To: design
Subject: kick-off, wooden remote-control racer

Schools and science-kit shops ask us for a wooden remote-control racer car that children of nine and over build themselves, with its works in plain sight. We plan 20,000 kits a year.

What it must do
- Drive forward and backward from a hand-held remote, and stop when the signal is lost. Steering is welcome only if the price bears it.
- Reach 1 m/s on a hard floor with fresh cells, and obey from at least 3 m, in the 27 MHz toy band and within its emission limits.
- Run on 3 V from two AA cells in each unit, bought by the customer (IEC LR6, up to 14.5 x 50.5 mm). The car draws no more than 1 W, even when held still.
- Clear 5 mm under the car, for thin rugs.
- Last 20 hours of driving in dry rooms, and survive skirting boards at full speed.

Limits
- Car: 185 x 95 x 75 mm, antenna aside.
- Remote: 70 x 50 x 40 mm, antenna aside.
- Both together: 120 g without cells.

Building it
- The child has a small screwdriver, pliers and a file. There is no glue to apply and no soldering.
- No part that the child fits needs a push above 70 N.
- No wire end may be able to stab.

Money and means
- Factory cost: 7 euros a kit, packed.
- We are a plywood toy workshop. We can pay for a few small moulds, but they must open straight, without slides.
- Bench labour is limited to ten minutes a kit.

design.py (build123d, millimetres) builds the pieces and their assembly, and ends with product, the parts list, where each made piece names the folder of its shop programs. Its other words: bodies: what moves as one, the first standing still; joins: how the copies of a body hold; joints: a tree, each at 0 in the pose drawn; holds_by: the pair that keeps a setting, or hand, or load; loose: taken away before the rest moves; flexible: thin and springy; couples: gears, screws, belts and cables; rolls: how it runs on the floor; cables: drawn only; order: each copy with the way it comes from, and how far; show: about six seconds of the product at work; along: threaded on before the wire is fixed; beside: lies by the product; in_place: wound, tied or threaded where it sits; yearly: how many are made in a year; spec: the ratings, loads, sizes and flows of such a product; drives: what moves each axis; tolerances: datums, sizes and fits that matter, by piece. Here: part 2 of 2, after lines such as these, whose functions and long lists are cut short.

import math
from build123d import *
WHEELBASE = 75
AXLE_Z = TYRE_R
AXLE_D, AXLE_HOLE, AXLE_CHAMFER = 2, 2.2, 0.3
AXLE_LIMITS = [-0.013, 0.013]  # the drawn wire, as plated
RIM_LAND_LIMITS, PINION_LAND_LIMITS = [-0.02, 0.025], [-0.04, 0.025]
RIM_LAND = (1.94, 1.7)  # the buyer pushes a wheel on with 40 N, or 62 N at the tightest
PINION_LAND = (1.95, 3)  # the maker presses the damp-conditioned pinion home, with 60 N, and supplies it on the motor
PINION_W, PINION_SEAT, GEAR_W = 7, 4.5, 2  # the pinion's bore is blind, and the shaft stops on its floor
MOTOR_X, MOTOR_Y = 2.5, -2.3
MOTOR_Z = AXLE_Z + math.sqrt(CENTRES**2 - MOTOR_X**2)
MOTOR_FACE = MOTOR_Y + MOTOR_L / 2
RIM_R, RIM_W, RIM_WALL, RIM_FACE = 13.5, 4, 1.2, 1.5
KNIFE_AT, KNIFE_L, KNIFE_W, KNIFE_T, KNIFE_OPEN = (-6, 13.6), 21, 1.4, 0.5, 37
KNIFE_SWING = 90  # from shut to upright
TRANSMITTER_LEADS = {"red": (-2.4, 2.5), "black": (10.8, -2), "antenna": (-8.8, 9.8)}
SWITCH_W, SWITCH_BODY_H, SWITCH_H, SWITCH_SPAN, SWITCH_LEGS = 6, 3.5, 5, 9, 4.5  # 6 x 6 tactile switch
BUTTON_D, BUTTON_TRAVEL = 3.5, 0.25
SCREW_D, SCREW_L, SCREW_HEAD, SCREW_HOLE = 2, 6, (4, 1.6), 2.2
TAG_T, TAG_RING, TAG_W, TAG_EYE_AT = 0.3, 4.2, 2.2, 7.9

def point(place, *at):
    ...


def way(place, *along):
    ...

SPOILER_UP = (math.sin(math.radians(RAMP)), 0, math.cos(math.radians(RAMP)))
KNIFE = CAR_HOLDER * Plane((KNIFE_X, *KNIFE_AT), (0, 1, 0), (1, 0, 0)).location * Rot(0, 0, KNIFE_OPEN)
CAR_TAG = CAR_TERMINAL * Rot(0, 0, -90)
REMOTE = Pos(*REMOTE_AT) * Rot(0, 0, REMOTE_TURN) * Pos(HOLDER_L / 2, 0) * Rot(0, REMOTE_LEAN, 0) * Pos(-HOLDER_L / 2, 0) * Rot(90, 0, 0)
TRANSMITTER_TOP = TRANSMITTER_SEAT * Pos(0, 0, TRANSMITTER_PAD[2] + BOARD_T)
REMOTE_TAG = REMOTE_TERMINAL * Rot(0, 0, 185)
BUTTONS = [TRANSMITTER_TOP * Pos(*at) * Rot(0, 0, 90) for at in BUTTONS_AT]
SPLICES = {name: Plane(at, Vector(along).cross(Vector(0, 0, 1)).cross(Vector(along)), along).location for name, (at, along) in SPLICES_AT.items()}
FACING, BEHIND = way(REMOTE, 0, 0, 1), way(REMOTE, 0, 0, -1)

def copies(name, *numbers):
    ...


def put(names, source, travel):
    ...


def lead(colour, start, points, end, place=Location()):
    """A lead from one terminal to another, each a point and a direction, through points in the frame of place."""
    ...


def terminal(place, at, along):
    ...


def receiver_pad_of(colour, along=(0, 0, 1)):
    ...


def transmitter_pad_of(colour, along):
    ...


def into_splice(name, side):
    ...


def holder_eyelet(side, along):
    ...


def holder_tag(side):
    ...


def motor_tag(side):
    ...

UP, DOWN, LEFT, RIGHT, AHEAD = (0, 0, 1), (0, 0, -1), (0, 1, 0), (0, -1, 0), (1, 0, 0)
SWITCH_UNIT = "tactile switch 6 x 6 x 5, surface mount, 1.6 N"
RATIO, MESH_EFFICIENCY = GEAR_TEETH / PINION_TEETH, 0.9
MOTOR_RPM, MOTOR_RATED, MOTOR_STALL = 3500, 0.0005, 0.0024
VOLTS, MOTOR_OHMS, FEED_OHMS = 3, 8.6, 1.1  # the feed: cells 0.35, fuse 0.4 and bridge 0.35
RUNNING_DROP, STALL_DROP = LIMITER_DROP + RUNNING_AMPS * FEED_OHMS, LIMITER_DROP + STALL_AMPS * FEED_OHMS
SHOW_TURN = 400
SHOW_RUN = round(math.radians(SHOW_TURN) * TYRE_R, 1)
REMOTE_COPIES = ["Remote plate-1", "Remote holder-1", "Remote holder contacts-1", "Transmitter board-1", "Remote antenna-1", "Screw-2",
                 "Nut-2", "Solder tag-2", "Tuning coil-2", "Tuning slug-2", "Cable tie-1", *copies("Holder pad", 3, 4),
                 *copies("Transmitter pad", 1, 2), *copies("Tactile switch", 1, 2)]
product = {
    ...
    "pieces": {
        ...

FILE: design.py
        "Tactile switch": {"bought": SWITCH_UNIT, "material": "pa6", "finish": "black plastic", "grams": 0.25},
        "Button": {"bought": SWITCH_UNIT, "material": "pom", "finish": "black plastic", "grams": 0.034},
        "Screw": {"bought": f"ISO7045 M{SCREW_D}x{SCREW_L}"},
        "Nut": {"bought": f"ISO10511 M{SCREW_D}"},
        "Solder tag": {"bought": "solder tag M2, straight", "material": "brass, tinned", "finish": "tinned", "grams": 0.061},
        "Splice": {"bought": "closed-end wire splice terminal for two leads of 0.1 mm2", "material": "copper, tinned", "finish": "tinned", "grams": 0.1},
        "Splice cap": {"bought": "soft insulating end cap 2.8 x 5", "material": "silicone", "finish": "clear", "grams": 0.03},
        # The tie crosses the cells, so it is of the kind that opens again
        "Cable tie": {"bought": "releasable cable tie 2.5 x 160, nylon", "material": "pa66", "finish": "natural white nylon", "grams": 0.4,
                      "flexible": True},
    },
    "bodies": {
        "frame": ["Chassis-1"],
        "rear wheels": ["Rear axle-1", "Gear-1", *copies("Collar", 1, 2), *copies("Rim", 1, 2), *copies("Tyre", 1, 2)],
        "front wheels": ["Front axle-1", *copies("Collar", 3, 4), *copies("Rim", 3, 4), *copies("Tyre", 3, 4)],
        "rotor": ["Motor shaft-1", "Pinion-1"],
        "remote": REMOTE_COPIES,
        "knife": ["Switch knife-1"],
        "forward button": ["Button-1"],
        "reverse button": ["Button-2"],
    },
    "joins": [
        *[[plate, "Chassis-1", "press"] for name in ("Rear plate", "Front plate", "Motor plate") for plate in copies(name, 1, 2)],
        *[["Spoiler-1", plate, "press"] for plate in copies("Rear plate", 1, 2)],
        *[["Motor frame-1", plate, "press"] for plate in copies("Motor plate", 1, 2)],
        ["Pinion-1", "Motor shaft-1", "press"],
        ["Gear-1", "Rear axle-1", "press"],
        *[[f"Rim-{n}", "Rear axle-1" if n < 3 else "Front axle-1", "press"] for n in (1, 2, 3, 4)],
        *[[f"Tyre-{n}", f"Rim-{n}", "press"] for n in (1, 2, 3, 4)],
        *[[f"Splice cap-{n}", f"Splice-{n}", "press"] for n in (1, 2, 3)],
        # No glue is put on: the pads are self-adhesive
        ["Motor pad-1", "Motor plate-1", "glue"],
        *[[pad, other, "glue"] for pad in copies("Holder pad", 1, 2) for other in ("Chassis-1", "Car holder-1")],
        *[[pad, other, "glue"] for pad in copies("Holder pad", 3, 4) for other in ("Remote plate-1", "Remote holder-1")],
        *[[pad, other, "glue"] for pad in copies("Receiver pad", 1, 2) for other in ("Chassis-1", "Receiver board-1")],
        *[[pad, other, "glue"] for pad in copies("Transmitter pad", 1, 2) for other in ("Remote plate-1", "Transmitter board-1")],
        ["Tuning coil-1", "Receiver board-1", "solder"],
        *[[part, "Transmitter board-1", "solder"] for part in ("Tuning coil-2", *copies("Tactile switch", 1, 2))],
        ["Cable tie-1", "Remote holder-1", "tie"],
    ],
    "joints": [
        {"name": "rear axle", "type": "hinge", "on": "frame", "moves": "rear wheels", "at": [0, 0, AXLE_Z], "axis": LEFT},
        {"name": "front axle", "type": "hinge", "on": "frame", "moves": "front wheels", "at": [WHEELBASE, 0, AXLE_Z], "axis": LEFT},
        {"name": "motor", "type": "hinge", "on": "frame", "moves": "rotor", "at": [MOTOR_X, MOTOR_FACE, MOTOR_Z], "axis": LEFT},
        {"name": "power switch", "type": "hinge", "on": "frame", "moves": "knife", "at": point(KNIFE, 0, 0, 0), "axis": [-1, 0, 0],
         "range": [KNIFE_OPEN - KNIFE_SWING, KNIFE_OPEN], "holds_by": ["Switch knife-1", "Car holder contacts-1"]},
        {"name": "remote left behind", "type": "slide", "on": "frame", "moves": "remote", "at": point(REMOTE, 0, 0, 0), "axis": [-1, 0, 0],
         "range": [0, SHOW_RUN], "loose": True},
        *[{"name": name, "type": "slide", "on": "remote", "moves": f"{name} button", "at": point(place, 0, 0, SWITCH_H), "axis": BEHIND,
           "range": [0, BUTTON_TRAVEL]} for name, place in zip(("forward", "reverse"), BUTTONS)],
    ],
    "couples": [{"follows": "motor", "drive": "rear axle", "ratio": -RATIO, "between": ["Pinion-1", "Gear-1"]}],
    "drives": [{"joint": "rear axle", "by": ["Motor-1", "Motor shaft-1"], "rated": MOTOR_RATED * RATIO * MESH_EFFICIENCY,
                "peak": MOTOR_STALL * (1 - STALL_DROP / VOLTS) * RATIO * MESH_EFFICIENCY,
                "speed": MOTOR_RPM * (1 - RUNNING_DROP / VOLTS) * 6 / RATIO, "brake": False}],
    "rolls": {"along": [1, 0, 0], "driven_by": "rear axle",
              "wheels": [["rear axle", "Tyre-1"], ["rear axle", "Tyre-2"], ["front axle", "Tyre-3"], ["front axle", "Tyre-4"]]},
    "beside": ["Remote plate-1"],
    "tolerances": {
        "Rim": {"features": [{"at": [0, 0, -RIM_FACE - RIM_LAND[1] / 2], "d": RIM_LAND[0], "size": RIM_LAND_LIMITS}]},
        "Pinion": {"features": [{"at": [0, 0, PINION_SEAT - PINION_LAND[1] / 2], "d": PINION_LAND[0], "size": PINION_LAND_LIMITS}]},
        **{name: {"features": [{"at": [AXLE_D / 2, 0, 0], "size": AXLE_LIMITS}]} for name in ("Rear axle", "Front axle")},
    },
    # Car rail: 3 V from two AA cells, through the knife switch in their link; 0.002 A at rest, and at most
    #   0.3 A more with the motor stalled or reversed. Red and black leads, spliced, feed the receiver through its 0.5 A resettable
    #   fuse. A current limiter (0.3 A at most) feeds a bridge of four MOSFETs (1.4 A), which the RX-2B decoder works and whose
    #   green and yellow leads feed the motor.
    #   The antenna lead runs down through the left lug to its tag.
    # Remote rail: 3 V from two AA cells, 0.02 A while a button is held. Red and black leads feed the transmitter through its 0.1 A
    #   resettable fuse. Its TX-2B encoder reads both buttons and keys a 27.145 MHz stage; a black lead takes that to the antenna's tag.
    # Stop: letting go of the button, or losing the signal, opens the bridge; the knife switch cuts the car's rail.
    # There is no brake, shaft encoder or other sensor. The four cells are not supplied, so both holders are empty.
    # The maker solders the leads to the boards, the car's holder and the antenna tags; the car's tag passes through the lug's window.
    # The buyer twists the free ends through the tags of motor and remote holder, or together and into a splice, and pinches that shut.
    # Only the leads' ways are drawn
    "cables": [
        lead("red", holder_eyelet(1, (-1, 0.4, 0.3)), [(40, 10.8, 36.8), (36, 9.5, 39.8), (32, 3.5, 42.5), (27.5, -7, 43.7)], into_splice("red", 1)),
        lead("red", receiver_pad_of("red", (-0.4, 0, 1)), [(34.5, 12.5, 32), (31, 6, 36.5), (28.5, -3, 41), (26.5, -8.5, 42)], into_splice("red", -1)),
        lead("black", holder_eyelet(-1, (-1, 0.5, -0.1)),
             [(42.6, -2, 32), (43, 6, 30.6), (43.4, 13, 31.8), (40, 17.5, 35), (34, 18, 38), (25, 13, 38.7)], into_splice("black", 1)),
        lead("black", receiver_pad_of("black"), [(27.5, 13.7, 33), (22.5, 11.7, 36.3)], into_splice("black", -1)),
        lead("#12a078", receiver_pad_of("green", (0, -0.3, 1)),
             [(21.7, 3.5, 34), (22, -7, 38.5), (19.5, -14.5, 41.5), (12, -17.8, 42.8), (2, -18, 42.7), (-8, -18, 41.4)], into_splice("motor", 1)),
        lead("red", motor_tag(1), [(10, -15.3, 35.8), (5.5, -18, 38.5), (-2, -18, 40), (-9, -18, 39.8)], into_splice("motor", -1)),
        lead("yellow", receiver_pad_of("yellow", (0, -0.5, 1)),
             [(21.2, -5.5, 31.2), (20, -13, 33), (15, -17.8, 33.5), (7, -19, 33.7), (-1, -18.8, 34.2), (-5, -15.5, 34.4)],
             (motor_tag(-1)[0], LEFT)),
        lead("black", receiver_pad_of("antenna", (0, 0.2, 1)),
             [(40.7, 17.5, 31), (38.3, 22.5, 30.5), (36.3, 25.4, 26), (36.1, 25.4, 21.5), (36, 22, 18.3), (35.8, 15, 19), (36.5, 6.5, 20.8)],
             terminal(CAR_TAG, (TAG_EYE_AT + 0.8, 0, TAG_T), (-1, 0, -0.2))),
        lead("black", holder_tag(1),
             [(-32.1, 30, -12.3), (-27.5, 33.6, -11.5), (-17, 32.9, -10), (-7.6, 33.5, -9.5), (2, 37, -9), (11, 39.5, -11),
              (19, 36, -16), (18, 27, -20), (7, 18.5, -19.8), (-7.6, 16.7, -19.3), (-20, 11.5, -20), (-29, 5.5, -19.5), (-32.5, 3.5, -12),
              (-31.6, 2.5, -2.5), (-25.5, 2, 3.3), (-16, 2, 5.2), (-7.6, 2.2, 5.9), (0, 3, 5.2), (5.5, 7.5, 5.4)],
             terminal(TRANSMITTER_TOP, TRANSMITTER_LEADS["black"], (0.3, 0.8, -0.6)), REMOTE),
        lead("red", holder_tag(-1),
             [(-32, 12.5, -16), (-27, 15, -19.6), (-17, 17, -19.4), (-7.6, 18.3, -19.2), (-1, 24, -19.5), (2.5, 32, -16), (8, 37.5, -12.5),
              (15, 35, -16), (15, 27, -21), (6, 17.5, -21), (-7.6, 15.3, -19.3), (-19, 9.5, -20), (-28.2, 3.3, -19.7), (-31.1, 1.5, -12),
              (-30.3, 1, -2.2), (-24.5, 3.3, 2.4), (-15, 6.3, 4.6), (-7.6, 11.5, 4.5)],
             terminal(TRANSMITTER_TOP, TRANSMITTER_LEADS["red"], (0.3, 0.9, -0.3)), REMOTE),
        lead("black", transmitter_pad_of("antenna", (-0.5, -0.6, 0.6)),
             [(-14.5, 22, 5.7), (-19.5, 20.3, 4.8), (-23.3, 25, 2.5), (-20, 31, 1.3), (-13, 32.8, 1)],
             terminal(REMOTE_TAG, (TAG_EYE_AT + 0.8, 0, TAG_T), (-1, 0, -0.2)), REMOTE),
    ],
    "order": [
        put("Chassis-1", UP, 10),
        put("Motor plate-2", UP, 10),
        {"group": "padded plate", "steps": [put("Motor plate-1", UP, 10), put("Motor pad-1", AHEAD, 10)]},
        put("@padded plate", UP, 10),
        {"group": "motor", "steps": [put(["Motor-1", "Motor shaft-1"], UP, 10), put("Pinion-1", LEFT, 10)]},
        put("@motor", UP, 30),
        put("Solder tag-1", DOWN, 10),
        put("Car antenna-1", DOWN, 160),
        put("Screw-1", DOWN, 10),
        put("Nut-1", UP, 10),
        put(copies("Receiver pad", 1, 2) + copies("Holder pad", 1, 2), UP, 10),
        {"group": "receiver", "steps": [put("Receiver board-1", UP, 10), put(["Tuning coil-1", "Tuning slug-1"], UP, 10)]},
        put("@receiver", UP, 25),
        put("Motor frame-1", UP, 10),
        put(["Car holder-1", "Car holder contacts-1", "Switch knife-1"], UP, 25),
        # The geared axle is held up to the pinion, and the rear plates slide over its ends onto their tabs
        {"group": "geared axle", "steps": [put("Rear axle-1", UP, 10), put("Gear-1", LEFT, 35)]},
        put("@geared axle", DOWN, 20),
        put(["Rear plate-1", "Front plate-1"], RIGHT, 25),
        put(["Rear plate-2", "Front plate-2"], LEFT, 25),
        put("Front axle-1", LEFT, 85),
        put(copies("Collar", 1, 3), RIGHT, 20),
        put(copies("Collar", 2, 4), LEFT, 20),
        *[step for n, side in enumerate((RIGHT, LEFT, RIGHT, LEFT), 1) for step in (
            {"group": f"wheel {n}", "steps": [put(f"Tyre-{n}", side, 10), put(f"Rim-{n}", side, 12)]}, put(f"@wheel {n}", side, 20))],
        put(copies("Splice", 1, 2, 3), UP, 15),
        *[put(f"Splice cap-{n}", way(place, 0, 0, 1), 6) for n, place in enumerate(SPLICES.values(), 1)],
        put("Spoiler-1", SPOILER_UP, 15),
        {"group": "transmitter", "steps": [
            put("Transmitter board-1", FACING, 10),
            put(["Tactile switch-1", "Button-1"], FACING, 10),
            put(["Tactile switch-2", "Button-2"], FACING, 10),
            put(["Tuning coil-2", "Tuning slug-2"], FACING, 10)]},
        {"group": "remote", "steps": [
            put("Remote plate-1", FACING, 10),
            put("Solder tag-2", FACING, 10),
            put("Remote antenna-1", FACING, 10),
            put("Screw-2", FACING, 10),
            put("Nut-2", BEHIND, 10),
            put(copies("Transmitter pad", 1, 2), FACING, 10),
            put("@transmitter", FACING, 15),
            put(copies("Holder pad", 3, 4), BEHIND, 10),
            put(["Remote holder-1", "Remote holder contacts-1"], BEHIND, 20),
            {"put": ["Cable tie-1"], "in_place": "tied"}]},
        put("@remote", UP, 30),
    ],
    "show": [
        {"move": {"power switch": KNIFE_OPEN}, "seconds": 0.8},
        {"move": {"forward": BUTTON_TRAVEL}, "seconds": 0.3},
        {"move": {"rear axle": SHOW_TURN, "remote left behind": SHOW_RUN}, "seconds": 2},
        {"move": {"forward": 0, "reverse": BUTTON_TRAVEL}, "seconds": 0.3},
        {"move": {"rear axle": 0, "remote left behind": 0}, "seconds": 2},
        {"move": {"reverse": 0, "power switch": 0}, "seconds": 0.8},
    ],
    "spec": {"grams": 100, "volts": VOLTS, "watts": 1},
}
